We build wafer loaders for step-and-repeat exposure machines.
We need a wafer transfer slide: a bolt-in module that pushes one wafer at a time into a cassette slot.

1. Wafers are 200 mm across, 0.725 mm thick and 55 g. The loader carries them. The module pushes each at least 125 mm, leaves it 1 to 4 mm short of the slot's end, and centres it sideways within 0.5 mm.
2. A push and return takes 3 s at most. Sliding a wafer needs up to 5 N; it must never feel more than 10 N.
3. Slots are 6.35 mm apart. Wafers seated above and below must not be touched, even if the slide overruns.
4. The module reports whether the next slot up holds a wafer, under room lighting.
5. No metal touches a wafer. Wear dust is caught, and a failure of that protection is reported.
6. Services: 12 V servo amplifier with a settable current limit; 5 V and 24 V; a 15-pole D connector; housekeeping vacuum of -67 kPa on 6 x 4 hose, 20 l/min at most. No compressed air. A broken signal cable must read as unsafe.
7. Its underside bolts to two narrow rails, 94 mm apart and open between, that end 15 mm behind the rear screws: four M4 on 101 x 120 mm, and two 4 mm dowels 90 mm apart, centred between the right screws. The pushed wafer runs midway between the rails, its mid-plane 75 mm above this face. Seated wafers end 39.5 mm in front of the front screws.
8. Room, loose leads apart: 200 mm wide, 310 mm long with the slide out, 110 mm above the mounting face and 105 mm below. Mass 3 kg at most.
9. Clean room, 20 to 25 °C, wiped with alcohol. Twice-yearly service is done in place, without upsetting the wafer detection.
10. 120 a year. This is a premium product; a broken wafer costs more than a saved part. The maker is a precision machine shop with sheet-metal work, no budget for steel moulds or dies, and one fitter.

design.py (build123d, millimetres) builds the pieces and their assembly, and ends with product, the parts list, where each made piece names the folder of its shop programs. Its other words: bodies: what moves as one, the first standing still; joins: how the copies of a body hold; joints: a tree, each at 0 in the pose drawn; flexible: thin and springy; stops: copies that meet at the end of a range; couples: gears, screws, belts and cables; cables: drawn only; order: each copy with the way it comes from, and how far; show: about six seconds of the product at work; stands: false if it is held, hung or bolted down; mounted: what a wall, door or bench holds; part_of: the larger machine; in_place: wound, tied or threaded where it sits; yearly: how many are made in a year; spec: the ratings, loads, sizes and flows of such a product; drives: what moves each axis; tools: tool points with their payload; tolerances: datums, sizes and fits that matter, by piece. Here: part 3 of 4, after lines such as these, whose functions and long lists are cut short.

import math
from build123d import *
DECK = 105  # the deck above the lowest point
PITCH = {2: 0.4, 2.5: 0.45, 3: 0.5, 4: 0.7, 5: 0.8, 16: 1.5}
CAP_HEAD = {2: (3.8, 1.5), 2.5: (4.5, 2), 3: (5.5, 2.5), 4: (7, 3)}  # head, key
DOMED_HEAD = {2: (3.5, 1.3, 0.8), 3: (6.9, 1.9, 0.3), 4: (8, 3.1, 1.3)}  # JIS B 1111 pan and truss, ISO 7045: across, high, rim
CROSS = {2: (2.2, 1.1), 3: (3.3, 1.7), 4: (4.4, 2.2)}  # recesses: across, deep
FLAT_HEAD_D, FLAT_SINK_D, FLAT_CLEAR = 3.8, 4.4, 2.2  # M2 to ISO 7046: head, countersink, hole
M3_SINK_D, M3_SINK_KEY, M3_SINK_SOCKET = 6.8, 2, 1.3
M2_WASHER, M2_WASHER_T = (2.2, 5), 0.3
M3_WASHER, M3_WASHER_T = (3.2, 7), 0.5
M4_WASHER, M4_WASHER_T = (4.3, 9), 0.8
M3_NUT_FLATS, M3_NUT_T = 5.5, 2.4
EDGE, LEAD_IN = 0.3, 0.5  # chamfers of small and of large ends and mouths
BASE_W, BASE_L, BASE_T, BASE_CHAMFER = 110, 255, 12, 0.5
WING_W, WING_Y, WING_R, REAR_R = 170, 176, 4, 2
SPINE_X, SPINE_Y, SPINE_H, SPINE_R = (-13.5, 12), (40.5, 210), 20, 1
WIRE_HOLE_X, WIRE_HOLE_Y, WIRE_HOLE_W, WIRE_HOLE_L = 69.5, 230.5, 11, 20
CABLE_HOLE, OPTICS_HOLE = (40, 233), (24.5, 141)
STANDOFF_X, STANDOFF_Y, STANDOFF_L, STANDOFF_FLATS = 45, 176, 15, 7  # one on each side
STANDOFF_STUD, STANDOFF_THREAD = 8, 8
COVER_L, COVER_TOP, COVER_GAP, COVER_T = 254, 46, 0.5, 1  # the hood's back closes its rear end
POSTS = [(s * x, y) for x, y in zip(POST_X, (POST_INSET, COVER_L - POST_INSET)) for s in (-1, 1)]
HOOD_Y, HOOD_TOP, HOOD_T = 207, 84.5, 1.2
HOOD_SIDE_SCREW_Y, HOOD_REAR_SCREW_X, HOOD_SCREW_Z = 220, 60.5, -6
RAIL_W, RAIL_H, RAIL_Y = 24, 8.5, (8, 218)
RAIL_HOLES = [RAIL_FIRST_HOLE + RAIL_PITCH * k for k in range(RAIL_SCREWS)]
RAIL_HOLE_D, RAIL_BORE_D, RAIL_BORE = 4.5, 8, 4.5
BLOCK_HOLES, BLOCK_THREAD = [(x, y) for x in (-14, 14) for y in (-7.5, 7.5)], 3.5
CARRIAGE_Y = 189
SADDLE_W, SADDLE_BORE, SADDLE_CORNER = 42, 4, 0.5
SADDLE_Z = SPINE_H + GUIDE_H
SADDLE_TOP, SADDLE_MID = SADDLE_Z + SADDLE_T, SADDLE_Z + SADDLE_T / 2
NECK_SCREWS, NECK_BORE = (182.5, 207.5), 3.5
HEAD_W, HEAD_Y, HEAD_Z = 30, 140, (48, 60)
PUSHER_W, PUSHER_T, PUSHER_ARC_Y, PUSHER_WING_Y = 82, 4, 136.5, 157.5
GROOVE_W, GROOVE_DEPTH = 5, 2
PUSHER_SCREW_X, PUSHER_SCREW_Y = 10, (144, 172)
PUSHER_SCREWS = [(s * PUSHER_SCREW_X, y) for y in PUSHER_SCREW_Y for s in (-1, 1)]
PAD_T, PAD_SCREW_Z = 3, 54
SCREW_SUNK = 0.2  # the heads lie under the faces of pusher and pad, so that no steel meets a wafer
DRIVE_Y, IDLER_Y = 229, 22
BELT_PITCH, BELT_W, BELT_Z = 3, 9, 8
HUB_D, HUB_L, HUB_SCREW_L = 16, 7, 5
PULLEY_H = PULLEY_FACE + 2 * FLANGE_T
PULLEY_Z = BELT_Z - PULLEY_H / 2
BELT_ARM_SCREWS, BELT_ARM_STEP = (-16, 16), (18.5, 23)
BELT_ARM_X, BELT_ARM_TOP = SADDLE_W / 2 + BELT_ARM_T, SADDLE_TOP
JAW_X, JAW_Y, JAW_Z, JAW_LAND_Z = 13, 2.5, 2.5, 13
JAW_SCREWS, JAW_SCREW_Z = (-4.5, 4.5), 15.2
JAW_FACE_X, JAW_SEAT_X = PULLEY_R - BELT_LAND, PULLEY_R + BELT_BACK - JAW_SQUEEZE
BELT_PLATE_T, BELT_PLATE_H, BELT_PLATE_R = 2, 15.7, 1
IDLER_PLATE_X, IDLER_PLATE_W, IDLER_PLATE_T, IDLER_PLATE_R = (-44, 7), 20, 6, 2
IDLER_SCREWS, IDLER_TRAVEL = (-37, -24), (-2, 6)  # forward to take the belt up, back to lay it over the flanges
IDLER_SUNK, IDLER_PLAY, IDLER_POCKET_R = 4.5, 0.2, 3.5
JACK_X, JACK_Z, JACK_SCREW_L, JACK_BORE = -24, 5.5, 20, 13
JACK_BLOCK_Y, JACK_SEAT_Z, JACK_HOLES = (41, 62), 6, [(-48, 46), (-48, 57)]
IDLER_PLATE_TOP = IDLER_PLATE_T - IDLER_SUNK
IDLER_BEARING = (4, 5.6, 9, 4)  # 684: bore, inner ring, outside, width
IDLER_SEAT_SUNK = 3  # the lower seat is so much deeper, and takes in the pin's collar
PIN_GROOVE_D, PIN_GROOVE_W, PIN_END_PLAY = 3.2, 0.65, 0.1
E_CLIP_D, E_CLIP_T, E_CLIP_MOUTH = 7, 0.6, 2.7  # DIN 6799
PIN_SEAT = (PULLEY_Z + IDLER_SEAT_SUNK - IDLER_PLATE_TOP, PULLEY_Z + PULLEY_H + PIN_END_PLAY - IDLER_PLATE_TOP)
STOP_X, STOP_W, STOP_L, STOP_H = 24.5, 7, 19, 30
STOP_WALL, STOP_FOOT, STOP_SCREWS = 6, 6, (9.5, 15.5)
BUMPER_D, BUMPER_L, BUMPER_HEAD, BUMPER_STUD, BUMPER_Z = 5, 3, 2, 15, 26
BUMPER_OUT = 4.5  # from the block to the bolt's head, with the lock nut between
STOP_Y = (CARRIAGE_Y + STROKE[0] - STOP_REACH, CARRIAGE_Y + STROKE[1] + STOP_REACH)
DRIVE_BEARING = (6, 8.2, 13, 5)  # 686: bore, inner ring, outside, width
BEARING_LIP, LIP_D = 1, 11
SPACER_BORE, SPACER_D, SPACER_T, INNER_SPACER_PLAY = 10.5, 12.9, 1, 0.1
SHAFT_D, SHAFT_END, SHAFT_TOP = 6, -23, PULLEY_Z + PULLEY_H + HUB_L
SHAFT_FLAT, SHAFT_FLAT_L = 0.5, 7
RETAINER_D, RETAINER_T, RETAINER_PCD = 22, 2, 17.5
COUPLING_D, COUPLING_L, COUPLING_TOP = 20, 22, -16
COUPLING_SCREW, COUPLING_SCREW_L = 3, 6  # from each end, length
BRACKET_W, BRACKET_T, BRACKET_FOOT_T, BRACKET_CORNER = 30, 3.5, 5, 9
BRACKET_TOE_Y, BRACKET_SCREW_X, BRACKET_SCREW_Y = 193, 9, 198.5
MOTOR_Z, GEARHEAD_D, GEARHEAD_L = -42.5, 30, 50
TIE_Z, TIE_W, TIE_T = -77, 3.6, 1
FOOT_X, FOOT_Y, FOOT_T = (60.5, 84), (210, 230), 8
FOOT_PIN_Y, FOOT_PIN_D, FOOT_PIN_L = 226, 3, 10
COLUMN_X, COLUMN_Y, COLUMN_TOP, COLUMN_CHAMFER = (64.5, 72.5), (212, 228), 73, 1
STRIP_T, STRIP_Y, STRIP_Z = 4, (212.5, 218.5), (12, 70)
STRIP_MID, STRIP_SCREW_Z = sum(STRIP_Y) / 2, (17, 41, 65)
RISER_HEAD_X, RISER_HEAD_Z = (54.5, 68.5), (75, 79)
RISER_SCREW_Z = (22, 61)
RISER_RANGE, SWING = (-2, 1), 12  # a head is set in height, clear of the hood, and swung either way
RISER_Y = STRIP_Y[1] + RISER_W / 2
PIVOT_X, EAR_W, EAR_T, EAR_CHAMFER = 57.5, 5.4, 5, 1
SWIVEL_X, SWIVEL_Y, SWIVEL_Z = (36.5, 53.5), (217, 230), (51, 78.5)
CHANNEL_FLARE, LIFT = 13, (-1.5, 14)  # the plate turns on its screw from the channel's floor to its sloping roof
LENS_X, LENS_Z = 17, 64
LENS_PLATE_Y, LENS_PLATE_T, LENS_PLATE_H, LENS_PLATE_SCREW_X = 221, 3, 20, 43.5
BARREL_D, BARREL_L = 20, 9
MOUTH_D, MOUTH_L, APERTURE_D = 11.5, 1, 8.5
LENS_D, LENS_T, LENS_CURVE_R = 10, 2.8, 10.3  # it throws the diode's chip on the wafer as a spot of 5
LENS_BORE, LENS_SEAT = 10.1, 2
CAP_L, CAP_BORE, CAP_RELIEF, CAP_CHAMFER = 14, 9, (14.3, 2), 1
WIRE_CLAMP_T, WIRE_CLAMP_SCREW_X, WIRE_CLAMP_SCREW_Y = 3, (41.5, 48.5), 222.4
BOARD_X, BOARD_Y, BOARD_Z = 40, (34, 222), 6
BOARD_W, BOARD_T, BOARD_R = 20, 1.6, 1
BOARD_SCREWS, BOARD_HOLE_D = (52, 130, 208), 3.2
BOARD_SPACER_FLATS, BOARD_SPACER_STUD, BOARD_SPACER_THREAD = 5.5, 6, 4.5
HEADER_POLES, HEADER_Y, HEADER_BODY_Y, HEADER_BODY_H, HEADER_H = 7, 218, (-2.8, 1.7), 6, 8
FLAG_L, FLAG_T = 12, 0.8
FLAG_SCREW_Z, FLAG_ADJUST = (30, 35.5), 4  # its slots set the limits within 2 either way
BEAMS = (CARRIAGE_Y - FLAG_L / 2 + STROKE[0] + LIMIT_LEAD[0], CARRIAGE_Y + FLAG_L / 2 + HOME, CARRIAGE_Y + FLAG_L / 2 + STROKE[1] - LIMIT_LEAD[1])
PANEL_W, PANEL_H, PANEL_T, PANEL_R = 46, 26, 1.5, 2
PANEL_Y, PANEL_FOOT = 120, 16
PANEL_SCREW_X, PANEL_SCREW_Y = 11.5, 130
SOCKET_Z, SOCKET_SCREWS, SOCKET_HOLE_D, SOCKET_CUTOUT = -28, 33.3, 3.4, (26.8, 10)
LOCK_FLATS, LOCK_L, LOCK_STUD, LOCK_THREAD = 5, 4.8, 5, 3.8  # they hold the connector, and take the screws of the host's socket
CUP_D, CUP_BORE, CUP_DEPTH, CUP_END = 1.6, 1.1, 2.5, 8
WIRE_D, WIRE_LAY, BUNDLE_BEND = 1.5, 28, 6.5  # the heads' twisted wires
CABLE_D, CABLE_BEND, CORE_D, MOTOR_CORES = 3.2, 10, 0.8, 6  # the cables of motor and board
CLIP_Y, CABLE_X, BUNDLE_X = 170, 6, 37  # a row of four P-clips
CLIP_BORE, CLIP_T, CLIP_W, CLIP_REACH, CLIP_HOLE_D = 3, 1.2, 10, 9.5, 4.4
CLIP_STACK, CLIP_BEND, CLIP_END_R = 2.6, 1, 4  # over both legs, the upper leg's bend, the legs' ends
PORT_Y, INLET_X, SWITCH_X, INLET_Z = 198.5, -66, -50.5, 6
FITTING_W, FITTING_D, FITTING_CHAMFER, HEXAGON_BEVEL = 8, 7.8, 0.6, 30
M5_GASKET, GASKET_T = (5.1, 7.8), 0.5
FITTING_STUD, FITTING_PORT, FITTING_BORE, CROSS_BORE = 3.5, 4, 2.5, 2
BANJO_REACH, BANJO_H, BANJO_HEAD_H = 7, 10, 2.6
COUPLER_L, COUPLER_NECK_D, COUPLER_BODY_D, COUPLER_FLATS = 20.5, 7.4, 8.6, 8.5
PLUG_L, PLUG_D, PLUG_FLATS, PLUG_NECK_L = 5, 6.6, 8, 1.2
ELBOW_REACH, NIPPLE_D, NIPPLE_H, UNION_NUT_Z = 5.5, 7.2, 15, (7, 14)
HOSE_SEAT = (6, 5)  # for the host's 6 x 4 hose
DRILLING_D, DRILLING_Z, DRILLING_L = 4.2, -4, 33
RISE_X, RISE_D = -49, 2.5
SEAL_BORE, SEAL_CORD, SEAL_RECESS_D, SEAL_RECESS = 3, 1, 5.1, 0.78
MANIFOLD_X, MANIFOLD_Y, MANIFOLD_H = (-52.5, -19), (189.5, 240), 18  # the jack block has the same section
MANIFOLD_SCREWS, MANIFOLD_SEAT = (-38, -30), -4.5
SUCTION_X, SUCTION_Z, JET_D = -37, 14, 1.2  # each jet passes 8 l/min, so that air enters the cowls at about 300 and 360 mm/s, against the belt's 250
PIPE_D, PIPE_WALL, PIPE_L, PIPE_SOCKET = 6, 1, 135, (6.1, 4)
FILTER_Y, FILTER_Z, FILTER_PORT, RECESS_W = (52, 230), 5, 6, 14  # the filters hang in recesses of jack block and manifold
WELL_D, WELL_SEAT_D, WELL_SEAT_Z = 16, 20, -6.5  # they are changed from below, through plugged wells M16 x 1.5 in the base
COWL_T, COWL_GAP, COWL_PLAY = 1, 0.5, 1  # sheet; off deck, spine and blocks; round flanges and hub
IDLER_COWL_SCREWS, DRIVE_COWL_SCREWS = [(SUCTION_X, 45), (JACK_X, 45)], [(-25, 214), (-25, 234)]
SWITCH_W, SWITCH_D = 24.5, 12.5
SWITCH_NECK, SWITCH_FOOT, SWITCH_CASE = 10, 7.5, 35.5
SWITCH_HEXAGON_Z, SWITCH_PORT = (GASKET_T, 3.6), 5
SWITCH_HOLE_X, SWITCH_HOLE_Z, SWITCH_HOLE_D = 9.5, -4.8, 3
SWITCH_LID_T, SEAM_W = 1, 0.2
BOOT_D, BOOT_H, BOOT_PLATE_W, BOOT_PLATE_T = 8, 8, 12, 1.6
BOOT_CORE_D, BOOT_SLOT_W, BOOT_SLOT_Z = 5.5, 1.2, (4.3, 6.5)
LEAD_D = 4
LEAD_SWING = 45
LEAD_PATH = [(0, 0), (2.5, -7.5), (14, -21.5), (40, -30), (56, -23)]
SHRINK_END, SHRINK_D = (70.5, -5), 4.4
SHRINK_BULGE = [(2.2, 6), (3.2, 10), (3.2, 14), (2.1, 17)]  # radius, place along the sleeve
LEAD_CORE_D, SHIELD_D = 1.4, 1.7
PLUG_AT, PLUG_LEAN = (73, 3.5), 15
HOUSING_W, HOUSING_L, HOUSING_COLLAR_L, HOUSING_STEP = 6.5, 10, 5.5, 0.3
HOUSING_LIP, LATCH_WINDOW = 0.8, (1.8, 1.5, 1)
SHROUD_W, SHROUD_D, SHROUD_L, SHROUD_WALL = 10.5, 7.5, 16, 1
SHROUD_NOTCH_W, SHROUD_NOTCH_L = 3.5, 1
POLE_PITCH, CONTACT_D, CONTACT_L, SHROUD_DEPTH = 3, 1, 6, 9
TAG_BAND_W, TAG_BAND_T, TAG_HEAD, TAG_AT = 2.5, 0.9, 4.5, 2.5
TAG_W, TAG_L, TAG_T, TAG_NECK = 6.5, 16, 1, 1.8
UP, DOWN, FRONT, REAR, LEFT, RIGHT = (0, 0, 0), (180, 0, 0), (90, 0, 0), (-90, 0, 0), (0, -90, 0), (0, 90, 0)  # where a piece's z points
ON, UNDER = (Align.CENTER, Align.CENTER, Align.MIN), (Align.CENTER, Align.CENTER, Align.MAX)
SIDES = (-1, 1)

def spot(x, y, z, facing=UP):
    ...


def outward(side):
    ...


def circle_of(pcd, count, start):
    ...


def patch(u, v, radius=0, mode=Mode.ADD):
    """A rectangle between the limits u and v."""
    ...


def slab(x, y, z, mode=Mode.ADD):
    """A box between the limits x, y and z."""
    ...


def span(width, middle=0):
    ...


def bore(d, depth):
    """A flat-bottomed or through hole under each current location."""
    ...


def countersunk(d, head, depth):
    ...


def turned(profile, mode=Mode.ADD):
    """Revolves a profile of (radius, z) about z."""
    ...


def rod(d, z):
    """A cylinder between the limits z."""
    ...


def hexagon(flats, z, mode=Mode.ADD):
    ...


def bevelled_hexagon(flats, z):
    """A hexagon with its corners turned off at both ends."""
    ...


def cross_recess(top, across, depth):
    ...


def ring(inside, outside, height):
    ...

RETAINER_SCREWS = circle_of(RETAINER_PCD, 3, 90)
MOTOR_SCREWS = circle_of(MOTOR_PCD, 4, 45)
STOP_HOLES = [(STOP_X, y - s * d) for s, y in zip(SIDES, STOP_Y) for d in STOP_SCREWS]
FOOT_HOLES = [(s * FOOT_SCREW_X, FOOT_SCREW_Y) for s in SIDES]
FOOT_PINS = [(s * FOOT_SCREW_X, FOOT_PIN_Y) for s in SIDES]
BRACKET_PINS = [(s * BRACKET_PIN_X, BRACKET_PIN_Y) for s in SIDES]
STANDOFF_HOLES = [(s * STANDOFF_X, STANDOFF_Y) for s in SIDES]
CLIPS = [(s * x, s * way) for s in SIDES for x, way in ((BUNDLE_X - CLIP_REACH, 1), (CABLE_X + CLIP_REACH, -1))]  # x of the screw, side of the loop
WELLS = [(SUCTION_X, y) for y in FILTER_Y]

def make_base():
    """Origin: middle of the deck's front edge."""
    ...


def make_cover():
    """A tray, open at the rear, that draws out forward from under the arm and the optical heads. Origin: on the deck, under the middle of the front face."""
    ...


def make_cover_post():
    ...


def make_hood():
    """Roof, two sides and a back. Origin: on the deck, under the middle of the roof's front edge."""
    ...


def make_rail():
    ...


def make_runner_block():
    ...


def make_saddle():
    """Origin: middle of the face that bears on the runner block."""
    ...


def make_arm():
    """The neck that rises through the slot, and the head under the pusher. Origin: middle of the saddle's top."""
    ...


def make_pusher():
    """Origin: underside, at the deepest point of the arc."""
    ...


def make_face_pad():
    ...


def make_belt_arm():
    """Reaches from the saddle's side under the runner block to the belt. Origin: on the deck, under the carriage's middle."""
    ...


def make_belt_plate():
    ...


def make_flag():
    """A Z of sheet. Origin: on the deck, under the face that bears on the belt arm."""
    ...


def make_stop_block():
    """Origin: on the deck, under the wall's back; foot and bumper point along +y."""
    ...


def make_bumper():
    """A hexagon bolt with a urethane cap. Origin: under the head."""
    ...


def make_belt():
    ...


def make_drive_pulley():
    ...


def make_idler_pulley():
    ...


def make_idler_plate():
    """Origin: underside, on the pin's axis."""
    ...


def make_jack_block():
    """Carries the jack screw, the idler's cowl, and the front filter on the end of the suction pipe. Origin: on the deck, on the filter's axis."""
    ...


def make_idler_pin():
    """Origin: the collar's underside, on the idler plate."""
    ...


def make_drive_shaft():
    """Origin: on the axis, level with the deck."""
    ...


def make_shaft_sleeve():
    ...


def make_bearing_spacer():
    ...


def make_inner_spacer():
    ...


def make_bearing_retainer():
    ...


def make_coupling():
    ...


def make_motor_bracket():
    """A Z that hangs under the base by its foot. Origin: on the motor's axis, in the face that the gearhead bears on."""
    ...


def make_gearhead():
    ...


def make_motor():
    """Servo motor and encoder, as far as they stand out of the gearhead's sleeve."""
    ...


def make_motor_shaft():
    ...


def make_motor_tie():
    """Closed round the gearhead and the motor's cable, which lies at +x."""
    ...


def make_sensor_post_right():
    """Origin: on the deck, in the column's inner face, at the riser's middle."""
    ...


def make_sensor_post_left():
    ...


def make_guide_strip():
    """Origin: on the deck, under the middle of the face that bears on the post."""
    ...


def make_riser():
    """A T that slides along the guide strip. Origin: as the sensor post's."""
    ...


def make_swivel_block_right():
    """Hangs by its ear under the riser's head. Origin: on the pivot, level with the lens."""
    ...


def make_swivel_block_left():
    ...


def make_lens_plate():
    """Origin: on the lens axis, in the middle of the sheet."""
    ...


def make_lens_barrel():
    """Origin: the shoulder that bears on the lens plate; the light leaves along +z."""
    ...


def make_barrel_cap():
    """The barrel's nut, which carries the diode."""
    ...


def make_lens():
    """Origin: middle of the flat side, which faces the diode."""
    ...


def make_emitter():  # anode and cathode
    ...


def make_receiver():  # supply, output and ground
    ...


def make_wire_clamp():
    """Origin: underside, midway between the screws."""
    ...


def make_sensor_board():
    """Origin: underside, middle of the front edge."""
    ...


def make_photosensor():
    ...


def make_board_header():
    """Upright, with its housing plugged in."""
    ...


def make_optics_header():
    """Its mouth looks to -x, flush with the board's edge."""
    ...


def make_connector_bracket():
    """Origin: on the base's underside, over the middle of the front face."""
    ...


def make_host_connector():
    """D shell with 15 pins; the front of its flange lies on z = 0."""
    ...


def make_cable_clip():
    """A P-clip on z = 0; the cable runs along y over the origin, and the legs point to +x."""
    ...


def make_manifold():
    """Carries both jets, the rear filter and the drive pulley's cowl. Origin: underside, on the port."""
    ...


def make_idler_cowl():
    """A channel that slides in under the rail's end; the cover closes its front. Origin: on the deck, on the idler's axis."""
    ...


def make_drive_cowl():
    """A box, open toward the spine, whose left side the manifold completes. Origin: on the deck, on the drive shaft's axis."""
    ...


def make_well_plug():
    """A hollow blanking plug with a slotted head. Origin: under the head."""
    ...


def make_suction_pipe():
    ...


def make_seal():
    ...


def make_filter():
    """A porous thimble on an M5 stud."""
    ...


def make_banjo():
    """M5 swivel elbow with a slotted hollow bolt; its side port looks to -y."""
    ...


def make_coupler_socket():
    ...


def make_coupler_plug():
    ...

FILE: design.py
def make_inlet_elbow():
    """Its M5 port looks to +y, its tube nipple and union nut up."""
    with BuildPart() as elbow:
        slab(span(FITTING_W), (-FITTING_W / 2, ELBOW_REACH), span(FITTING_W))
        chamfer(elbow.edges().filter_by(Axis.Z), FITTING_CHAMFER)
        Cylinder(NIPPLE_D / 2, NIPPLE_H, align=ON)
        add(bevelled_hexagon(FITTING_W, UNION_NUT_Z))
        with Locations((0, 0, NIPPLE_H)):
            bore(*HOSE_SEAT)
            bore(FITTING_BORE, NIPPLE_H + CROSS_BORE)
        with Locations(spot(0, ELBOW_REACH, 0, REAR)):
            bore(5, FITTING_PORT)
            bore(CROSS_BORE, ELBOW_REACH)
    return elbow.part


def make_switch_nipple():
    with BuildPart() as nipple:
        rod(5, (-FITTING_STUD, SWITCH_NECK + FITTING_STUD))
        rod(FITTING_D, (GASKET_T, SWITCH_NECK - GASKET_T))
        add(bevelled_hexagon(FITTING_W, SWITCH_HEXAGON_Z))
        Hole(FITTING_BORE / 2)
    return nipple.part


def make_switch_port_block():
    with BuildPart() as block:
        Box(SWITCH_W, SWITCH_D, SWITCH_FOOT, align=UNDER)
        chamfer(block.edges().filter_by(Axis.Z), EDGE)
        bore(5, SWITCH_PORT)
        with Locations([spot(s * SWITCH_HOLE_X, -SWITCH_D / 2, SWITCH_HOLE_Z, FRONT) for s in SIDES]):
            countersunk(SWITCH_HOLE_D, SWITCH_HOLE_D + 2 * LEAD_IN, SWITCH_D)
    return block.part


def make_switch_case():
    slot = ring(BOOT_CORE_D, BOOT_PLATE_W, BOOT_SLOT_W)
    with BuildPart() as case:
        Box(SWITCH_W, SWITCH_D, SWITCH_CASE, align=UNDER)
        fillet(case.edges().filter_by(Axis.Z), EDGE)
        with BuildSketch(*[Plane.XZ.offset(s * (SWITCH_D / 2 - SWITCH_LID_T)) for s in SIDES]):  # seams of the two lids
            patch(span(SWITCH_W), (-SWITCH_CASE, 0))
            patch(span(SWITCH_W - 2 * SEAM_W), (SEAM_W - SWITCH_CASE, 0), mode=Mode.SUBTRACT)
        extrude(amount=SEAM_W / 2, both=True, mode=Mode.SUBTRACT)
        with Locations((0, 0, -SWITCH_CASE)):  # slotted boot
            Box(BOOT_PLATE_W, BOOT_PLATE_W, BOOT_PLATE_T, align=UNDER)
            Cylinder(BOOT_D / 2, BOOT_H, align=UNDER)
            fillet(case.edges().sort_by(Axis.Z)[0], LEAD_IN)
            with Locations([(0, 0, -z) for z in BOOT_SLOT_Z]):
                add(slot, mode=Mode.SUBTRACT)
            for angle in (0, 90):
                Box(BOOT_SLOT_W, BOOT_D - SEAM_W, BOOT_SLOT_Z[1], rotation=(0, 0, angle), align=UNDER)
    return case.part


LEAD_END = Vector(LEAD_PATH[-1][0], 0, LEAD_PATH[-1][1])
LEAD_TAIL = Vector(SHRINK_END[0], 0, SHRINK_END[1]) - LEAD_END
SHRINK_PLANE = Plane(LEAD_END, x_dir=(0, 1, 0), z_dir=LEAD_TAIL)
PLUG_PLANE = Plane(spot(PLUG_AT[0], 0, PLUG_AT[1], (0, -PLUG_LEAN, 0)))
PLUG_POLES = [PLUG_PLANE.from_local_coords(pole) for pole in circle_of(POLE_PITCH * math.sqrt(2), 4, 135)]  # green, black, red, shield
LEAD_CORES = [SHRINK_PLANE.from_local_coords((x, y, LEAD_TAIL.length - 1)) for x, y in circle_of(1.25 * LEAD_CORE_D, 3, 0)]  # green, black, red


def make_switch_lead():
    """The switch's own cable with its shrink sleeve and its black core. Origin: the boot's end; it arches along +x."""
    with BuildPart() as lead:
        with BuildLine() as arch:
            Spline([(x, 0, z) for x, z in LEAD_PATH], tangents=[(0, 0, -1), SHRINK_PLANE.z_dir])
        with BuildSketch():
            Circle(LEAD_D / 2)
        sweep(path=arch.line)
        with BuildSketch(Plane(LEAD_END, x_dir=(0, 1, 0), z_dir=-SHRINK_PLANE.y_dir)) as sleeve:
            Polygon((0, -1), (SHRINK_D / 2, -1), *SHRINK_BULGE, (SHRINK_BULGE[-1][0], LEAD_TAIL.length), (0, LEAD_TAIL.length), align=None)
            fillet(sleeve.vertices().sort_by(Axis.Y)[2:-2], LEAD_D)
        revolve(axis=Axis(LEAD_END, LEAD_TAIL))
        with BuildLine() as core:
            Spline(LEAD_CORES[1], PLUG_POLES[1], tangents=[SHRINK_PLANE.z_dir, PLUG_PLANE.z_dir])
        with BuildSketch(Plane(LEAD_CORES[1], z_dir=LEAD_TAIL)):
            Circle(LEAD_CORE_D / 2)
        sweep(path=core.line)
    return lead.part


def make_switch_plug():
    """Four poles. Origin: middle of the face that the wires enter."""
    end = HOUSING_L + SHROUD_L
    with BuildPart() as plug:
        Box(HOUSING_W, HOUSING_W, HOUSING_COLLAR_L, align=ON)
        Box(HOUSING_W - 2 * HOUSING_STEP, HOUSING_W - 2 * HOUSING_STEP, HOUSING_L, align=ON)
        Box(HOUSING_W + HOUSING_STEP, HOUSING_W, HOUSING_LIP, align=ON)
        with PolarLocations(HOUSING_W / 2, 2):  # grooves between the poles
            Box(4 * HOUSING_STEP, HOUSING_STEP, HOUSING_L, align=ON, mode=Mode.SUBTRACT)
        with Locations((0, 0, HOUSING_COLLAR_L)), PolarLocations(HOUSING_W / 2, 2, 90):
            Box(4 * HOUSING_STEP, HOUSING_STEP, HOUSING_L, align=ON, mode=Mode.SUBTRACT)
        with Locations((0, 0, HOUSING_L)), GridLocations(POLE_PITCH, HOUSING_W - 2 * HOUSING_STEP, 2, 2):  # the contacts latch in these windows
            Box(*LATCH_WINDOW, align=UNDER, mode=Mode.SUBTRACT)
        slab(span(SHROUD_W), span(SHROUD_D), (HOUSING_L, end))
        slab(span(SHROUD_NOTCH_W), (0, SHROUD_D), (end - SHROUD_NOTCH_L, end), Mode.SUBTRACT)
        slab(span(SHROUD_W - 2 * SHROUD_WALL), span(SHROUD_D - 2 * SHROUD_WALL), (end - SHROUD_DEPTH, end), Mode.SUBTRACT)
        with Locations((0, 0, end - SHROUD_DEPTH)), GridLocations(POLE_PITCH, POLE_PITCH, 2, 2):
            Cylinder(CONTACT_D / 2, CONTACT_L, align=ON)
    return plug.part


def make_lead_tag():
    """A marker tie round the shrink sleeve."""
    r = SHRINK_D / 2
    with BuildPart() as tag:
        slab((r, r + TAG_HEAD), (-EDGE, TAG_HEAD - EDGE), span(TAG_HEAD))
        fillet(tag.edges(), LEAD_IN)
        Cylinder(r + TAG_BAND_T, TAG_BAND_W)
        with BuildSketch(Plane.YZ.offset(r + EDGE)):
            patch((-TAG_NECK - TAG_W, -TAG_NECK), span(TAG_L), TAG_T)
            patch((-TAG_NECK, 0), span(TAG_BAND_W))
        extrude(amount=TAG_T)
        Hole(r)
    return tag.part


# ---- Standard parts


def shank(d, length):
    tip = 0.12 * d
    return [(0, -length), (d / 2 - tip, -length), (d / 2, tip - length)]


def make_cap_screw(d, length):
    head, key = CAP_HEAD[d]
    with BuildPart() as screw:
        turned(shank(d, length) + [(d / 2, 0), (head / 2, 0), (head / 2, 0.9 * d), (head / 2 - 0.08 * d, d), (0, d)])
        hexagon(key, (0.45 * d, d), Mode.SUBTRACT)
    return screw.part


def make_domed_screw(d, length):
    head, height, rim = DOMED_HEAD[d]
    with BuildPart() as screw:
        with BuildSketch(Plane.XZ):
            with BuildLine():
                Polyline((0, height), *shank(d, length), (d / 2, 0), (head / 2, 0), (head / 2, rim))
                TangentArc((0, height), (head / 2, rim), tangent=(1, 0))
            make_face()
        revolve(axis=Axis.Z)
        cross_recess(height, *CROSS[d])
    return screw.part


def make_flat_screw(length):
    with BuildPart() as screw:
        turned(shank(2, length) + [(1, 1 - FLAT_SINK_D / 2), (FLAT_HEAD_D / 2, (FLAT_HEAD_D - FLAT_SINK_D) / 2), (FLAT_HEAD_D / 2, 0), (0, 0)])
        cross_recess(0, *CROSS[2])
    return screw.part


def make_motor_screw(length):
    with BuildPart() as screw:
        turned(shank(3, length) + [(3 / 2, (3 - M3_SINK_D) / 2), (M3_SINK_D / 2, 0), (0, 0)])
        hexagon(M3_SINK_KEY, (-M3_SINK_SOCKET, 0), Mode.SUBTRACT)
    return screw.part


def make_set_screw(d, length):
    with BuildPart() as screw:
        turned(shank(d, length) + [(d / 2, 0), (0, 0)])
        hexagon(d / 2, (-0.4 * d, 0), Mode.SUBTRACT)
    return screw.part


def make_lock_nut():
    with BuildPart() as nut:
        add(bevelled_hexagon(M3_NUT_FLATS, (0, M3_NUT_T)))
        Hole(3 / 2)
    return nut.part

def make_standoff(d, flats, length, stud_length, depth):
    with BuildPart() as standoff:
        hexagon(flats, (0, length))
        Cone(flats / 2 + length, flats / 2, length, align=ON, mode=Mode.INTERSECT)
        Cylinder(d / 2, stud_length, align=UNDER)
        with Locations((0, 0, length)):
            countersunk(d, 1.25 * d, depth)
    return standoff.part


def make_dowel():
    with BuildPart() as dowel:
        Cylinder(FOOT_PIN_D / 2, FOOT_PIN_L, align=ON)
        chamfer(dowel.edges().filter_by(GeomType.CIRCLE), EDGE)
    return dowel.part


def make_e_clip():
    with BuildPart() as clip:
        Cylinder(E_CLIP_D / 2, E_CLIP_T, align=ON)
        Hole(PIN_GROOVE_D / 2)
        slab((0, E_CLIP_D), span(E_CLIP_MOUTH), (0, E_CLIP_T), Mode.SUBTRACT)
    return clip.part


# ---- Assembly


def place(x, y, z, facing=UP):
    return Location((x, y, DECK + z), facing)


def point(x, y, z):
    return [x, y, DECK + z]


def handed(side):
    """Turns a piece of the right side round for the left."""
    return (0, 0, 0 if side > 0 else 180)


def copies(name, count, first=1):
    return [f"{name}-{k}" for k in range(first, first + count)]


PUSHER_TOP = HEAD_Z[1] + PUSHER_T
WAFER_Z = PUSHER_TOP - (PUSHER_T - GROOVE_DEPTH) / 2  # the wafer meets the arc above its grooves
BOARD_TOP = BOARD_Z + BOARD_T
DRIVE_BEARING_Z = (-BEARING_LIP - DRIVE_BEARING[3], -BASE_T)
IDLER_BEARING_Z = (PULLEY_Z + IDLER_SEAT_SUNK, PULLEY_Z + PULLEY_H - IDLER_BEARING[3])
HUB_SCREW_Z, ON_FLAT = SHAFT_TOP - HUB_L / 2, SHAFT_D / 2 - SHAFT_FLAT
CAP_Y = LENS_PLATE_Y + LENS_PLATE_T
LENS_BULGE = LENS_CURVE_R - math.sqrt(LENS_CURVE_R ** 2 - (APERTURE_D / 2) ** 2)  # through the barrel's aperture
LENS_Y = LENS_PLATE_Y - BARREL_L + LENS_SEAT - LENS_BULGE + LENS_T
PIPE_Y = (JACK_BLOCK_Y[1] + MANIFOLD_Y[0] - PIPE_L) / 2
STOP_PLACES = [place(STOP_X, y, 0, handed(-s)) for s, y in zip(SIDES, STOP_Y)]
COUPLER_Y = PORT_Y - BANJO_REACH
ELBOW_Y = COUPLER_Y - COUPLER_L - PLUG_L - ELBOW_REACH
SWITCH_Z = -BASE_T - SWITCH_NECK
LEAD_PLACE = place(SWITCH_X, PORT_Y, SWITCH_Z - SWITCH_FOOT - SWITCH_CASE - BOOT_H, (0, 0, 180 - LEAD_SWING))

if __name__ == "__main__":
    m2x5, m25x8, m3x6, m3x10, m3x12, m3x22, m4x12, m4x14 = (
        make_cap_screw(*size) for size in ((2, 5), (2.5, 8), (3, 6), (3, 10), (3, 12), (3, 22), (4, 12), (4, 14)))
    pan2, truss, pan4 = make_domed_screw(2, 6), make_domed_screw(3, 6), make_domed_screw(4, 8)
    flat6, flat8, motor_screw = make_flat_screw(6), make_flat_screw(8), make_motor_screw(8)
    hub_screw, coupling_screw, drilling_plug = make_set_screw(3, HUB_SCREW_L), make_set_screw(3, COUPLING_SCREW_L), make_set_screw(5, 5)
    washer2, washer3, washer4 = ring(*M2_WASHER, M2_WASHER_T), ring(*M3_WASHER, M3_WASHER_T), ring(*M4_WASHER, M4_WASHER_T)
    gasket5, dust_filter, well_plug, dowel = ring(*M5_GASKET, GASKET_T), make_filter(), make_well_plug(), make_dowel()
    drive_inner, drive_outer = (ring(*DRIVE_BEARING[k:k + 2], DRIVE_BEARING[3]) for k in (0, 1))
    idler_inner, idler_outer = (ring(*IDLER_BEARING[k:k + 2], IDLER_BEARING[3]) for k in (0, 1))
    cover_post, stop_block, bumper, lock_nut = make_cover_post(), make_stop_block(), make_bumper(), make_lock_nut()
    strip, riser, lens_plate, barrel, barrel_cap = make_guide_strip(), make_riser(), make_lens_plate(), make_lens_barrel(), make_barrel_cap()
    lens, wire_clamp, photosensor, cable_clip = make_lens(), make_wire_clamp(), make_photosensor(), make_cable_clip()
    standoff = make_standoff(4, STANDOFF_FLATS, STANDOFF_L, STANDOFF_STUD, STANDOFF_THREAD)
    board_spacer = make_standoff(3, BOARD_SPACER_FLATS, BOARD_Z, BOARD_SPACER_STUD, BOARD_SPACER_THREAD)
    screw_lock = make_standoff(3, LOCK_FLATS, LOCK_L, LOCK_STUD, LOCK_THREAD)
    assembly = Compound(children=[
        place(0, 0, 0) * make_base(),  # Base-1
        place(0, 0, 0) * make_cover(),  # Cover-1
        *[place(x, y, 0) * cover_post for x, y in POSTS],  # Cover post
        *[place(x, y, COVER_TOP) * truss for x, y in POSTS],  # Cover screw
        place(0, HOOD_Y, 0) * make_hood(),  # Hood-1
        *[place(s * (WING_W / 2 + HOOD_T), HOOD_SIDE_SCREW_Y, HOOD_SCREW_Z, outward(s)) * truss for s in SIDES],  # Hood screw
        *[place(s * HOOD_REAR_SCREW_X, BASE_L + HOOD_T, HOOD_SCREW_Z, REAR) * truss for s in SIDES],  # Hood screw
        *[place(x, y, -BASE_T, DOWN) * standoff for x, y in STANDOFF_HOLES],  # Standoff
        place(0, RAIL_Y[0], SPINE_H) * make_rail(),  # Rail-1
        *[place(0, y, SPINE_H + RAIL_H - RAIL_BORE) * washer3 for y in RAIL_HOLES],  # Rail washer
        *[place(0, y, SPINE_H + RAIL_H - RAIL_BORE + M3_WASHER_T) * m3x10 for y in RAIL_HOLES],  # Rail screw
        place(0, CARRIAGE_Y, SPINE_H) * make_runner_block(),  # Runner block-1
        place(0, CARRIAGE_Y, SADDLE_Z) * make_saddle(),  # Saddle-1
        *[place(x, CARRIAGE_Y + y, SADDLE_TOP - SADDLE_BORE) * m3x6 for x, y in BLOCK_HOLES],  # Saddle screw
        place(0, CARRIAGE_Y, SADDLE_TOP) * make_arm(),  # Arm-1
        *[place(0, y, HEAD_Z[1] - NECK_BORE) * m3x22 for y in NECK_SCREWS],  # Arm screw
        place(0, PUSHER_ARC_Y, HEAD_Z[1]) * make_pusher(),  # Pusher-1
        *[place(x, y, PUSHER_TOP - SCREW_SUNK) * flat8 for x, y in PUSHER_SCREWS],  # Pusher screw
        place(0, HEAD_Y, PAD_SCREW_Z, FRONT) * make_face_pad(),  # Face pad-1
        *[place(s * PUSHER_SCREW_X, HEAD_Y - PAD_T + SCREW_SUNK, PAD_SCREW_Z, FRONT) * flat6 for s in SIDES],  # Pad screw
        place(0, CARRIAGE_Y, 0) * make_belt_arm(),  # Belt arm-1
        *[place(BELT_ARM_X, CARRIAGE_Y + y, SADDLE_MID, RIGHT) * m3x12 for y in BELT_ARM_SCREWS],  # Belt arm screw
        place(JAW_SEAT_X, CARRIAGE_Y + JAW_Y, JAW_Z) * make_belt_plate(),  # Belt plate-1
        *[place(JAW_SEAT_X + BELT_PLATE_T, CARRIAGE_Y + JAW_Y + y, JAW_SCREW_Z, RIGHT) * m2x5 for y in JAW_SCREWS],  # Belt plate screw
        place(BELT_ARM_X, CARRIAGE_Y, 0) * make_flag(),  # Flag-1
        *[place(BELT_ARM_X + FLAG_T, CARRIAGE_Y, z, RIGHT) * washer2 for z in FLAG_SCREW_Z],  # Flag washer
        *[place(BELT_ARM_X + FLAG_T + M2_WASHER_T, CARRIAGE_Y, z, RIGHT) * m2x5 for z in FLAG_SCREW_Z],  # Flag screw
        *[stop * stop_block for stop in STOP_PLACES],  # Stop block
        *[stop * spot(0, STOP_WALL + BUMPER_OUT, BUMPER_Z, REAR) * bumper for stop in STOP_PLACES],  # Bumper
        *[stop * spot(0, STOP_WALL, BUMPER_Z, REAR) * lock_nut for stop in STOP_PLACES],  # Bumper lock nut
        *[place(x, y, STOP_FOOT) * m3x12 for x, y in STOP_HOLES],  # Stop screw
        place(0, DRIVE_Y, BELT_Z - BELT_W / 2) * make_belt(),  # Belt-1
        place(0, DRIVE_Y, PULLEY_Z) * make_drive_pulley(),  # Drive pulley-1
        place(-ON_FLAT - HUB_SCREW_L, DRIVE_Y, HUB_SCREW_Z, LEFT) * hub_screw,  # Pulley set screw-1
        place(0, DRIVE_Y + SHAFT_D / 2 + HUB_SCREW_L, HUB_SCREW_Z, REAR) * hub_screw,  # Pulley set screw-2
        place(0, DRIVE_Y, 0) * make_drive_shaft(),  # Drive shaft-1
        place(0, DRIVE_Y, -BEARING_LIP) * make_shaft_sleeve(),  # Shaft sleeve-1
        *[place(0, DRIVE_Y, z) * drive_inner for z in DRIVE_BEARING_Z],  # Drive bearing inner ring
        *[place(0, DRIVE_Y, z) * drive_outer for z in DRIVE_BEARING_Z],  # Drive bearing outer ring
        place(0, DRIVE_Y, DRIVE_BEARING_Z[0] - SPACER_T) * make_bearing_spacer(),  # Bearing spacer-1
        place(0, DRIVE_Y, DRIVE_BEARING_Z[0] - SPACER_T) * make_inner_spacer(),  # Inner spacer-1
        place(0, DRIVE_Y, -BASE_T) * make_bearing_retainer(),  # Bearing retainer-1
        *[place(x, DRIVE_Y + y, -BASE_T - RETAINER_T, DOWN) * pan2 for x, y in RETAINER_SCREWS],  # Retainer screw
        place(0, DRIVE_Y, COUPLING_TOP) * make_coupling(),  # Coupling-1
        *[place(-ON_FLAT - COUPLING_SCREW_L, DRIVE_Y, COUPLING_TOP - z, LEFT) * coupling_screw for z in (COUPLING_SCREW, COUPLING_L - COUPLING_SCREW)],  # Coupling set screw
        place(0, DRIVE_Y, MOTOR_Z) * make_motor_bracket(),  # Motor bracket-1
        *[place(x, y, -BASE_T - FOOT_PIN_L / 2) * dowel for x, y in BRACKET_PINS],  # Bracket dowel
        *[place(s * BRACKET_SCREW_X, BRACKET_SCREW_Y, -BASE_T - BRACKET_FOOT_T, DOWN) * washer4 for s in SIDES],  # Bracket washer
        *[place(s * BRACKET_SCREW_X, BRACKET_SCREW_Y, -BASE_T - BRACKET_FOOT_T - M4_WASHER_T, DOWN) * m4x12 for s in SIDES],  # Bracket screw
        place(0, DRIVE_Y, MOTOR_Z) * make_gearhead(),  # Gearhead-1
        place(0, DRIVE_Y, MOTOR_Z - GEARHEAD_L) * make_motor(),  # Motor-1
        place(0, DRIVE_Y, MOTOR_Z) * make_motor_shaft(),  # Motor shaft-1
        *[place(x, DRIVE_Y + y, MOTOR_Z + BRACKET_T) * motor_screw for x, y in MOTOR_SCREWS],  # Motor screw
        place(0, DRIVE_Y, TIE_Z) * make_motor_tie(),  # Motor tie-1
        place(0, IDLER_Y, -IDLER_SUNK) * make_idler_plate(),  # Idler plate-1
        *[place(x, IDLER_Y, IDLER_PLATE_TOP) * washer4 for x in IDLER_SCREWS],  # Idler washer
        *[place(x, IDLER_Y, IDLER_PLATE_TOP + M4_WASHER_T) * m4x14 for x in IDLER_SCREWS],  # Idler screw
        place(0, IDLER_Y, IDLER_PLATE_TOP) * make_idler_pin(),  # Idler pin-1
        *[place(0, IDLER_Y, z) * idler_inner for z in IDLER_BEARING_Z],  # Idler bearing inner ring
        *[place(0, IDLER_Y, z) * idler_outer for z in IDLER_BEARING_Z],  # Idler bearing outer ring
        place(0, IDLER_Y, PULLEY_Z) * make_idler_pulley(),  # Idler pulley-1
        place(0, IDLER_Y, IDLER_PLATE_TOP + PIN_SEAT[1]) * make_e_clip(),  # Idler clip-1
        place(*WELLS[0], 0) * make_jack_block(),  # Jack block-1
        *[place(x, y, JACK_SEAT_Z) * m3x12 for x, y in JACK_HOLES],  # Jack block screw
        place(JACK_X, IDLER_Y + IDLER_PLATE_W / 2 + JACK_SCREW_L, JACK_Z, REAR) * make_cap_screw(3, JACK_SCREW_L),  # Jack screw-1
        place(JACK_X, JACK_BLOCK_Y[0], JACK_Z, FRONT) * lock_nut,  # Jack lock nut-1
        place(-COLUMN_X[0], RISER_Y, 0) * make_sensor_post_left(),  # Sensor post left-1
        place(COLUMN_X[0], RISER_Y, 0) * make_sensor_post_right(),  # Sensor post right-1
        *[place(x, y, FOOT_T) * washer4 for x, y in FOOT_HOLES],  # Foot washer
        *[place(x, y, FOOT_T + M4_WASHER_T) * m4x14 for x, y in FOOT_HOLES],  # Foot screw
        *[place(x, y, -FOOT_PIN_L / 2) * dowel for x, y in FOOT_PINS],  # Foot dowel
        *[place(s * COLUMN_X[0], STRIP_MID, 0, handed(s)) * strip for s in SIDES],  # Guide strip
        *[place(s * (COLUMN_X[0] - STRIP_T), STRIP_MID, z, outward(-s)) * m25x8 for s in SIDES for z in STRIP_SCREW_Z],  # Strip screw
        *[place(s * COLUMN_X[0], RISER_Y, 0, handed(s)) * riser for s in SIDES],  # Riser
        *[place(s * COLUMN_X[1], RISER_Y, z, outward(s)) * washer3 for s in SIDES for z in RISER_SCREW_Z],  # Riser washer
        *[place(s * (COLUMN_X[1] + M3_WASHER_T), RISER_Y, z, outward(s)) * m3x12 for s in SIDES for z in RISER_SCREW_Z],  # Riser screw
        place(-PIVOT_X, RISER_Y, LENS_Z) * make_swivel_block_left(),  # Swivel block left-1
        place(PIVOT_X, RISER_Y, LENS_Z) * make_swivel_block_right(),  # Swivel block right-1
        *[place(s * PIVOT_X, RISER_Y, RISER_HEAD_Z[1]) * m25x8 for s in SIDES],  # Swivel screw
        *[place(s * LENS_X, LENS_PLATE_Y + LENS_PLATE_T / 2, LENS_Z, handed(s)) * lens_plate for s in SIDES],  # Lens plate
        *[place(s * LENS_PLATE_SCREW_X, SWIVEL_Y[0], LENS_Z, FRONT) * m25x8 for s in SIDES],  # Lens plate screw
        *[place(s * LENS_X, LENS_PLATE_Y, LENS_Z, FRONT) * barrel for s in SIDES],  # Lens barrel
        *[place(s * LENS_X, LENS_Y, LENS_Z, FRONT) * lens for s in SIDES],  # Lens
        *[place(s * LENS_X, CAP_Y, LENS_Z, REAR) * barrel_cap for s in SIDES],  # Barrel cap
        place(-LENS_X, CAP_Y + CAP_L, LENS_Z, FRONT) * make_receiver(),  # Receiver-1
        place(LENS_X, CAP_Y + CAP_L, LENS_Z, FRONT) * make_emitter(),  # Emitter-1
        *[place(s * sum(WIRE_CLAMP_SCREW_X) / 2, WIRE_CLAMP_SCREW_Y, SWIVEL_Z[1]) * wire_clamp for s in SIDES],  # Wire clamp
        *[place(s * x, WIRE_CLAMP_SCREW_Y, SWIVEL_Z[1] + WIRE_CLAMP_T) * flat6 for s in SIDES for x in WIRE_CLAMP_SCREW_X],  # Wire clamp screw
        *[place(BOARD_X, y, 0) * board_spacer for y in BOARD_SCREWS],  # Board spacer
        place(BOARD_X, BOARD_Y[0], BOARD_Z) * make_sensor_board(),  # Sensor board-1
        *[place(BOARD_X, y, BOARD_TOP) * washer3 for y in BOARD_SCREWS],  # Board washer
        *[place(BOARD_X, y, BOARD_TOP + M3_WASHER_T) * truss for y in BOARD_SCREWS],  # Board screw
        *[place(BOARD_X, y, BOARD_TOP) * photosensor for y in BEAMS],
        place(BOARD_X, HEADER_Y, BOARD_TOP) * make_board_header(),  # Board header-1
        place(BOARD_X - BOARD_W / 2, OPTICS_HOLE[1], BOARD_TOP) * make_optics_header(),  # Optics header-1
        place(0, PANEL_Y, -BASE_T) * make_connector_bracket(),  # Connector bracket-1
        *[place(s * PANEL_SCREW_X, PANEL_SCREW_Y, -BASE_T - PANEL_T, DOWN) * truss for s in SIDES],  # Connector bracket screw
        place(0, PANEL_Y + PANEL_T, SOCKET_Z, FRONT) * make_host_connector(),  # Host connector-1
        *[place(s * SOCKET_SCREWS / 2, PANEL_Y, SOCKET_Z, FRONT) * screw_lock for s in SIDES],  # Screw lock
        *[place(x + s * CLIP_REACH, CLIP_Y, -BASE_T, handed(-s)) * Rotation(DOWN) * cable_clip for x, s in CLIPS],  # Cable clip
        *[place(x, CLIP_Y, -BASE_T - CLIP_STACK, DOWN) * washer4 for x, _ in CLIPS],  # Clip washer
        *[place(x, CLIP_Y, -BASE_T - CLIP_STACK - M4_WASHER_T, DOWN) * pan4 for x, _ in CLIPS],  # Clip screw
        place(-WING_W / 2, PORT_Y, DRILLING_Z, LEFT) * drilling_plug,  # Drilling plug-1
        place(SUCTION_X, MANIFOLD_Y[1], SUCTION_Z, REAR) * drilling_plug,  # Drilling plug-2
        place(INLET_X, PORT_Y, 0) * make_banjo(),  # Banjo-1
        place(INLET_X, COUPLER_Y, INLET_Z, FRONT) * make_coupler_socket(),  # Coupler socket-1
        place(INLET_X, COUPLER_Y - COUPLER_L, INLET_Z, FRONT) * make_coupler_plug(),  # Coupler plug-1
        place(INLET_X, ELBOW_Y, INLET_Z) * make_inlet_elbow(),  # Inlet elbow-1
        place(SWITCH_X, PORT_Y, -BASE_T, DOWN) * make_switch_nipple(),  # Switch nipple-1
        place(SWITCH_X, PORT_Y, SWITCH_Z) * make_switch_port_block(),  # Switch port block-1
        place(SWITCH_X, PORT_Y, SWITCH_Z - SWITCH_FOOT) * make_switch_case(),  # Switch case-1
        LEAD_PLACE * make_switch_lead(),  # Switch lead-1
        LEAD_PLACE * PLUG_PLANE.location * make_switch_plug(),  # Switch plug-1
        LEAD_PLACE * SHRINK_PLANE.offset(TAG_AT).location * make_lead_tag(),  # Lead tag-1
        place(RISE_X, PORT_Y, 0) * make_manifold(),  # Manifold-1
        *[place(x, PORT_Y, MANIFOLD_SEAT, DOWN) * m3x10 for x in MANIFOLD_SCREWS],  # Manifold screw
        place(RISE_X, PORT_Y, SEAL_RECESS / 2) * make_seal(),  # Seal-1
        place(MANIFOLD_X[1], PORT_Y, SUCTION_Z, RIGHT) * make_set_screw(4, 4),  # Manifold plug-1
        place(SUCTION_X, PIPE_Y, SUCTION_Z, REAR) * make_suction_pipe(),  # Suction pipe-1
        *[place(x, y, FILTER_Z, DOWN) * dust_filter for x, y in WELLS],  # Filter
        *[place(x, y, FILTER_Z, DOWN) * gasket5 for x, y in WELLS],  # Filter gasket
        *[place(x, y, WELL_SEAT_Z, DOWN) * well_plug for x, y in WELLS],  # Well plug
        place(0, IDLER_Y, 0) * make_idler_cowl(),  # Idler cowl-1
        place(0, DRIVE_Y, 0) * make_drive_cowl(),  # Drive cowl-1
        *[place(x, y, MANIFOLD_H + COWL_T) * truss for x, y in IDLER_COWL_SCREWS + DRIVE_COWL_SCREWS],  # Cowl screw
        place(INLET_X, PORT_Y, 0) * gasket5,  # Inlet gasket-1
        place(INLET_X, COUPLER_Y, INLET_Z, FRONT) * gasket5,  # Inlet gasket-2
        place(INLET_X, ELBOW_Y + ELBOW_REACH, INLET_Z, REAR) * gasket5,  # Inlet gasket-3
        place(SWITCH_X, PORT_Y, -BASE_T, DOWN) * gasket5,  # Nipple gasket-1
        place(SWITCH_X, PORT_Y, SWITCH_Z) * gasket5,  # Nipple gasket-2
    ])


# ---- Product

X, Y, Z, NX, NY, NZ = [1, 0, 0], [0, 1, 0], [0, 0, 1], [-1, 0, 0], [0, -1, 0], [0, 0, -1]
AL, AL_SHEET, SS_BAR, SS_SHEET, POM = "aluminium 6061-T6", "aluminium 5052-H32", "stainless steel 303", "stainless steel 304", "acetal (POM)"
CAST_AL = "aluminium A356"
SATIN, BLACK, NICKEL, STEEL, WHITE = "anodised aluminium", "#202124 anodised aluminium", "#94866c nickel", "stainless steel", "#f1f1ec plastic"
NYLON = "#e4e2d6 plastic"
GUIDE = "wide miniature profile rail and carriage 12, 210 long, stainless, 3 kN"
GEAR_MOTOR = "dc servo motor with 32-line encoder and planetary gearbox 30 mm, 27:1, 12 V 8 W, 220 rpm, 0.2 N m"
VACUUM_SWITCH = "vacuum sensor with analogue and switch output, 0 to -100 kPa, 12 to 24 V, M5 port, with lead and plug"
COUPLER = "miniature quick coupling M5, socket and plug"
FITTING_GASKET = "sealing washer for M5 fittings, 5.1 x 7.8 x 0.5, nylon"


def made(name, material, finish, *threads):
    return {name: {"folder": name.lower().replace(" ", "_"), "material": material, "finish": finish, **({"threads": list(threads)} if threads else {})}}


def bought(name, what, material, finish, grams, *threads):
    return {name: {"bought": what, "material": material, "finish": finish, "grams": grams, **({"threads": list(threads)} if threads else {})}}


def standard(size, *names):
    return {name: {"bought": size, "finish": STEEL} for name in names}


def ball_bearing(size, name):
    """Shielded, with C3 play (8 to 23 um), of which the press fit takes 8 at most."""
    return {f"{name} bearing {race} ring": {"bought": f"BEARING {size}", "suffix": "ZZ C3", "finish": STEEL} for race in ("inner", "outer")}


def thread(male, d, start, end, pitch=None):
    return {"male": male, "d": d, "pitch": pitch or PITCH[d], "from": list(start), "to": list(end)}


def axial(male, d, start, end, pitch=None):
    return thread(male, d, (0, 0, start), (0, 0, end), pitch)


def cross_screws(head, d, length, grams, *names):
    start = 1 - FLAT_SINK_D / 2 if head == "countersunk" else 0
    return {name: bought(name, f"cross-recessed {head} screw M{d}x{length}, stainless", SS_SHEET, STEEL, grams, axial(True, d, start, -length))[name] for name in names}


def put(what, way=None, travel=30):
    step = {"put": [what] if isinstance(what, str) else what}
    return {**step, "from": way, "travel": travel} if way else step


def bearing(name, k):
    return [f"{name} bearing inner ring-{k}", f"{name} bearing outer ring-{k}"]

def optical_head(k, hand, diode_name):
    """The steps that build one head on the bench and set it on the wing."""
    out, inward = (NX, X) if hand == "left" else (X, NX)
    return [
        {"group": f"{hand} lens", "steps": [
            put(f"Lens barrel-{k}"), put(f"Lens-{k}", Y), put(f"Lens plate-{k}", Y), put(f"Barrel cap-{k}", Y), put(diode_name, Y)]},
        {"group": f"{hand} head", "steps": [
            put(f"Sensor post {hand}-1"), put(f"Guide strip-{k}", inward), put(copies("Strip screw", 3, 3 * k - 2), inward),
            put(f"Riser-{k}", inward), put(copies("Riser washer", 2, 2 * k - 1), out), put(copies("Riser screw", 2, 2 * k - 1), out),
            put(f"Swivel block {hand}-1", inward), put(f"Swivel screw-{k}", Z), put(f"@{hand} lens", Y), put(f"Lens plate screw-{k}", NY),
            put(f"Wire clamp-{k}", Z), put(copies("Wire clamp screw", 2, 2 * k - 1), Z)]},
        put(f"Foot dowel-{k}", Z), put(f"@{hand} head", Z, 90), put(f"Foot washer-{k}", Z, 80), put(f"Foot screw-{k}", Z, 80)]


def head_bodies(k, hand, diode_name):
    return {f"{hand} riser": [f"Riser-{k}", *copies("Riser washer", 2, 2 * k - 1), *copies("Riser screw", 2, 2 * k - 1)],
            f"{hand} optics": [f"Swivel block {hand}-1", f"Swivel screw-{k}", f"Wire clamp-{k}", *copies("Wire clamp screw", 2, 2 * k - 1)],
            f"{hand} lens": [diode_name, *[f"{name}-{k}" for name in ("Lens plate", "Lens plate screw", "Lens barrel", "Lens", "Barrel cap")]]}


def head_joints(k, hand):
    """Height, aim and lift are set by hand, and clamped by the riser's two screws, the swivel screw and the lens plate's screw."""
    side, riser = SIDES[k - 1], f"Riser-{k}"
    return [{"name": f"{hand} height", "type": "slide", "on": "frame", "moves": f"{hand} riser", "at": point(side * COLUMN_X[0], RISER_Y, RISER_SCREW_Z[1]),
             "axis": Z, "range": list(RISER_RANGE), "holds_by": [riser, f"Sensor post {hand}-1"]},
            {"name": f"{hand} aim", "type": "hinge", "on": f"{hand} riser", "moves": f"{hand} optics", "at": point(side * PIVOT_X, RISER_Y, RISER_HEAD_Z[0]),
             "axis": Z, "range": [-SWING, SWING], "holds_by": [f"Swivel block {hand}-1", riser]},
            {"name": f"{hand} lift", "type": "hinge", "on": f"{hand} optics", "moves": f"{hand} lens", "at": point(side * LENS_PLATE_SCREW_X, LENS_PLATE_Y, LENS_Z),
             "axis": [0, side, 0], "range": list(LIFT), "holds_by": [f"Lens plate-{k}", f"Swivel block {hand}-1"]}]


HEADS = [(1, "left", "Receiver-1"), (2, "right", "Emitter-1")]
CLIP_Z, DROP_Y = -BASE_T - CLIP_T - CLIP_BORE / 2, WIRE_HOLE_Y + WIRE_HOLE_L / 4
CUP_Y = PANEL_Y + PANEL_T + CUP_END
RED, BLUE, GREEN, BUFF = "#b3262a plastic", "#2f74c8 plastic", "#1f9a68 plastic", "#c4ab98 plastic"
CORE_COLOURS = [RED, "black plastic", "white plastic", "#d9b526 plastic", GREEN, BLUE, BUFF]
CORE_PLACES = [(u, s * v) for s in SIDES for u, v in circle_of(2 * CORE_D, 6, 30)[:3]] + [(0, 0)]  # six round one, across and up


def row(count, pitch):
    return [(k - (count - 1) / 2) * pitch for k in range(count)]


def station(at, way, body="frame"):
    return [body, point(*at), list(Vector(way).normalized())]


def cable(d, finish, *stations):
    """A cable through stations (place, direction, and the body if it isn't the frame)."""
    return {"d": d, "finish": finish, "through": [station(*each) for each in stations]}


def laid(corners):
    """The stations of a sheathed cable along straights with round bends."""
    edges = Wire(FilletPolyline(*corners, radius=CABLE_BEND).edges()).order_edges()
    return [(edge @ share, edge % share) for edge in edges for share in ((0, 0.5) if edge.length > CABLE_D else (0,))] + [(edges[-1] @ 1, edges[-1] % 1)]


def twisted(corners, count, last):
    """The stations of each of count wires that are twisted along straights with round bends. They start in a row along x, and end in one along last."""
    path = Wire(FilletPolyline(*corners, radius=BUNDLE_BEND).edges())
    steps, across, frames = round(8 * path.length / WIRE_LAY), Vector(X), []
    for k in range(steps + 1):
        along = path % (k / steps)
        across = (across - along * across.dot(along)).normalized()
        frames.append((path @ (k / steps), along, across, along.cross(across)))
    twist = 2 * math.pi * round(path.length / WIRE_LAY) + math.atan2(Vector(last).dot(frames[-1][3]), Vector(last).dot(across))
    r, wires = WIRE_D / 2 / math.sin(math.pi / count), []
    for start in row(count, -2 * math.pi / count):
        angles = [math.pi / 2 + start + twist * k / steps for k in range(steps + 1)]
        wires.append([(at + (u * math.cos(a) + v * math.sin(a)) * r, along + (v * math.cos(a) - u * math.sin(a)) * (r * twist / path.length))
                      for a, (at, along, u, v) in zip(angles, frames)])
    return wires
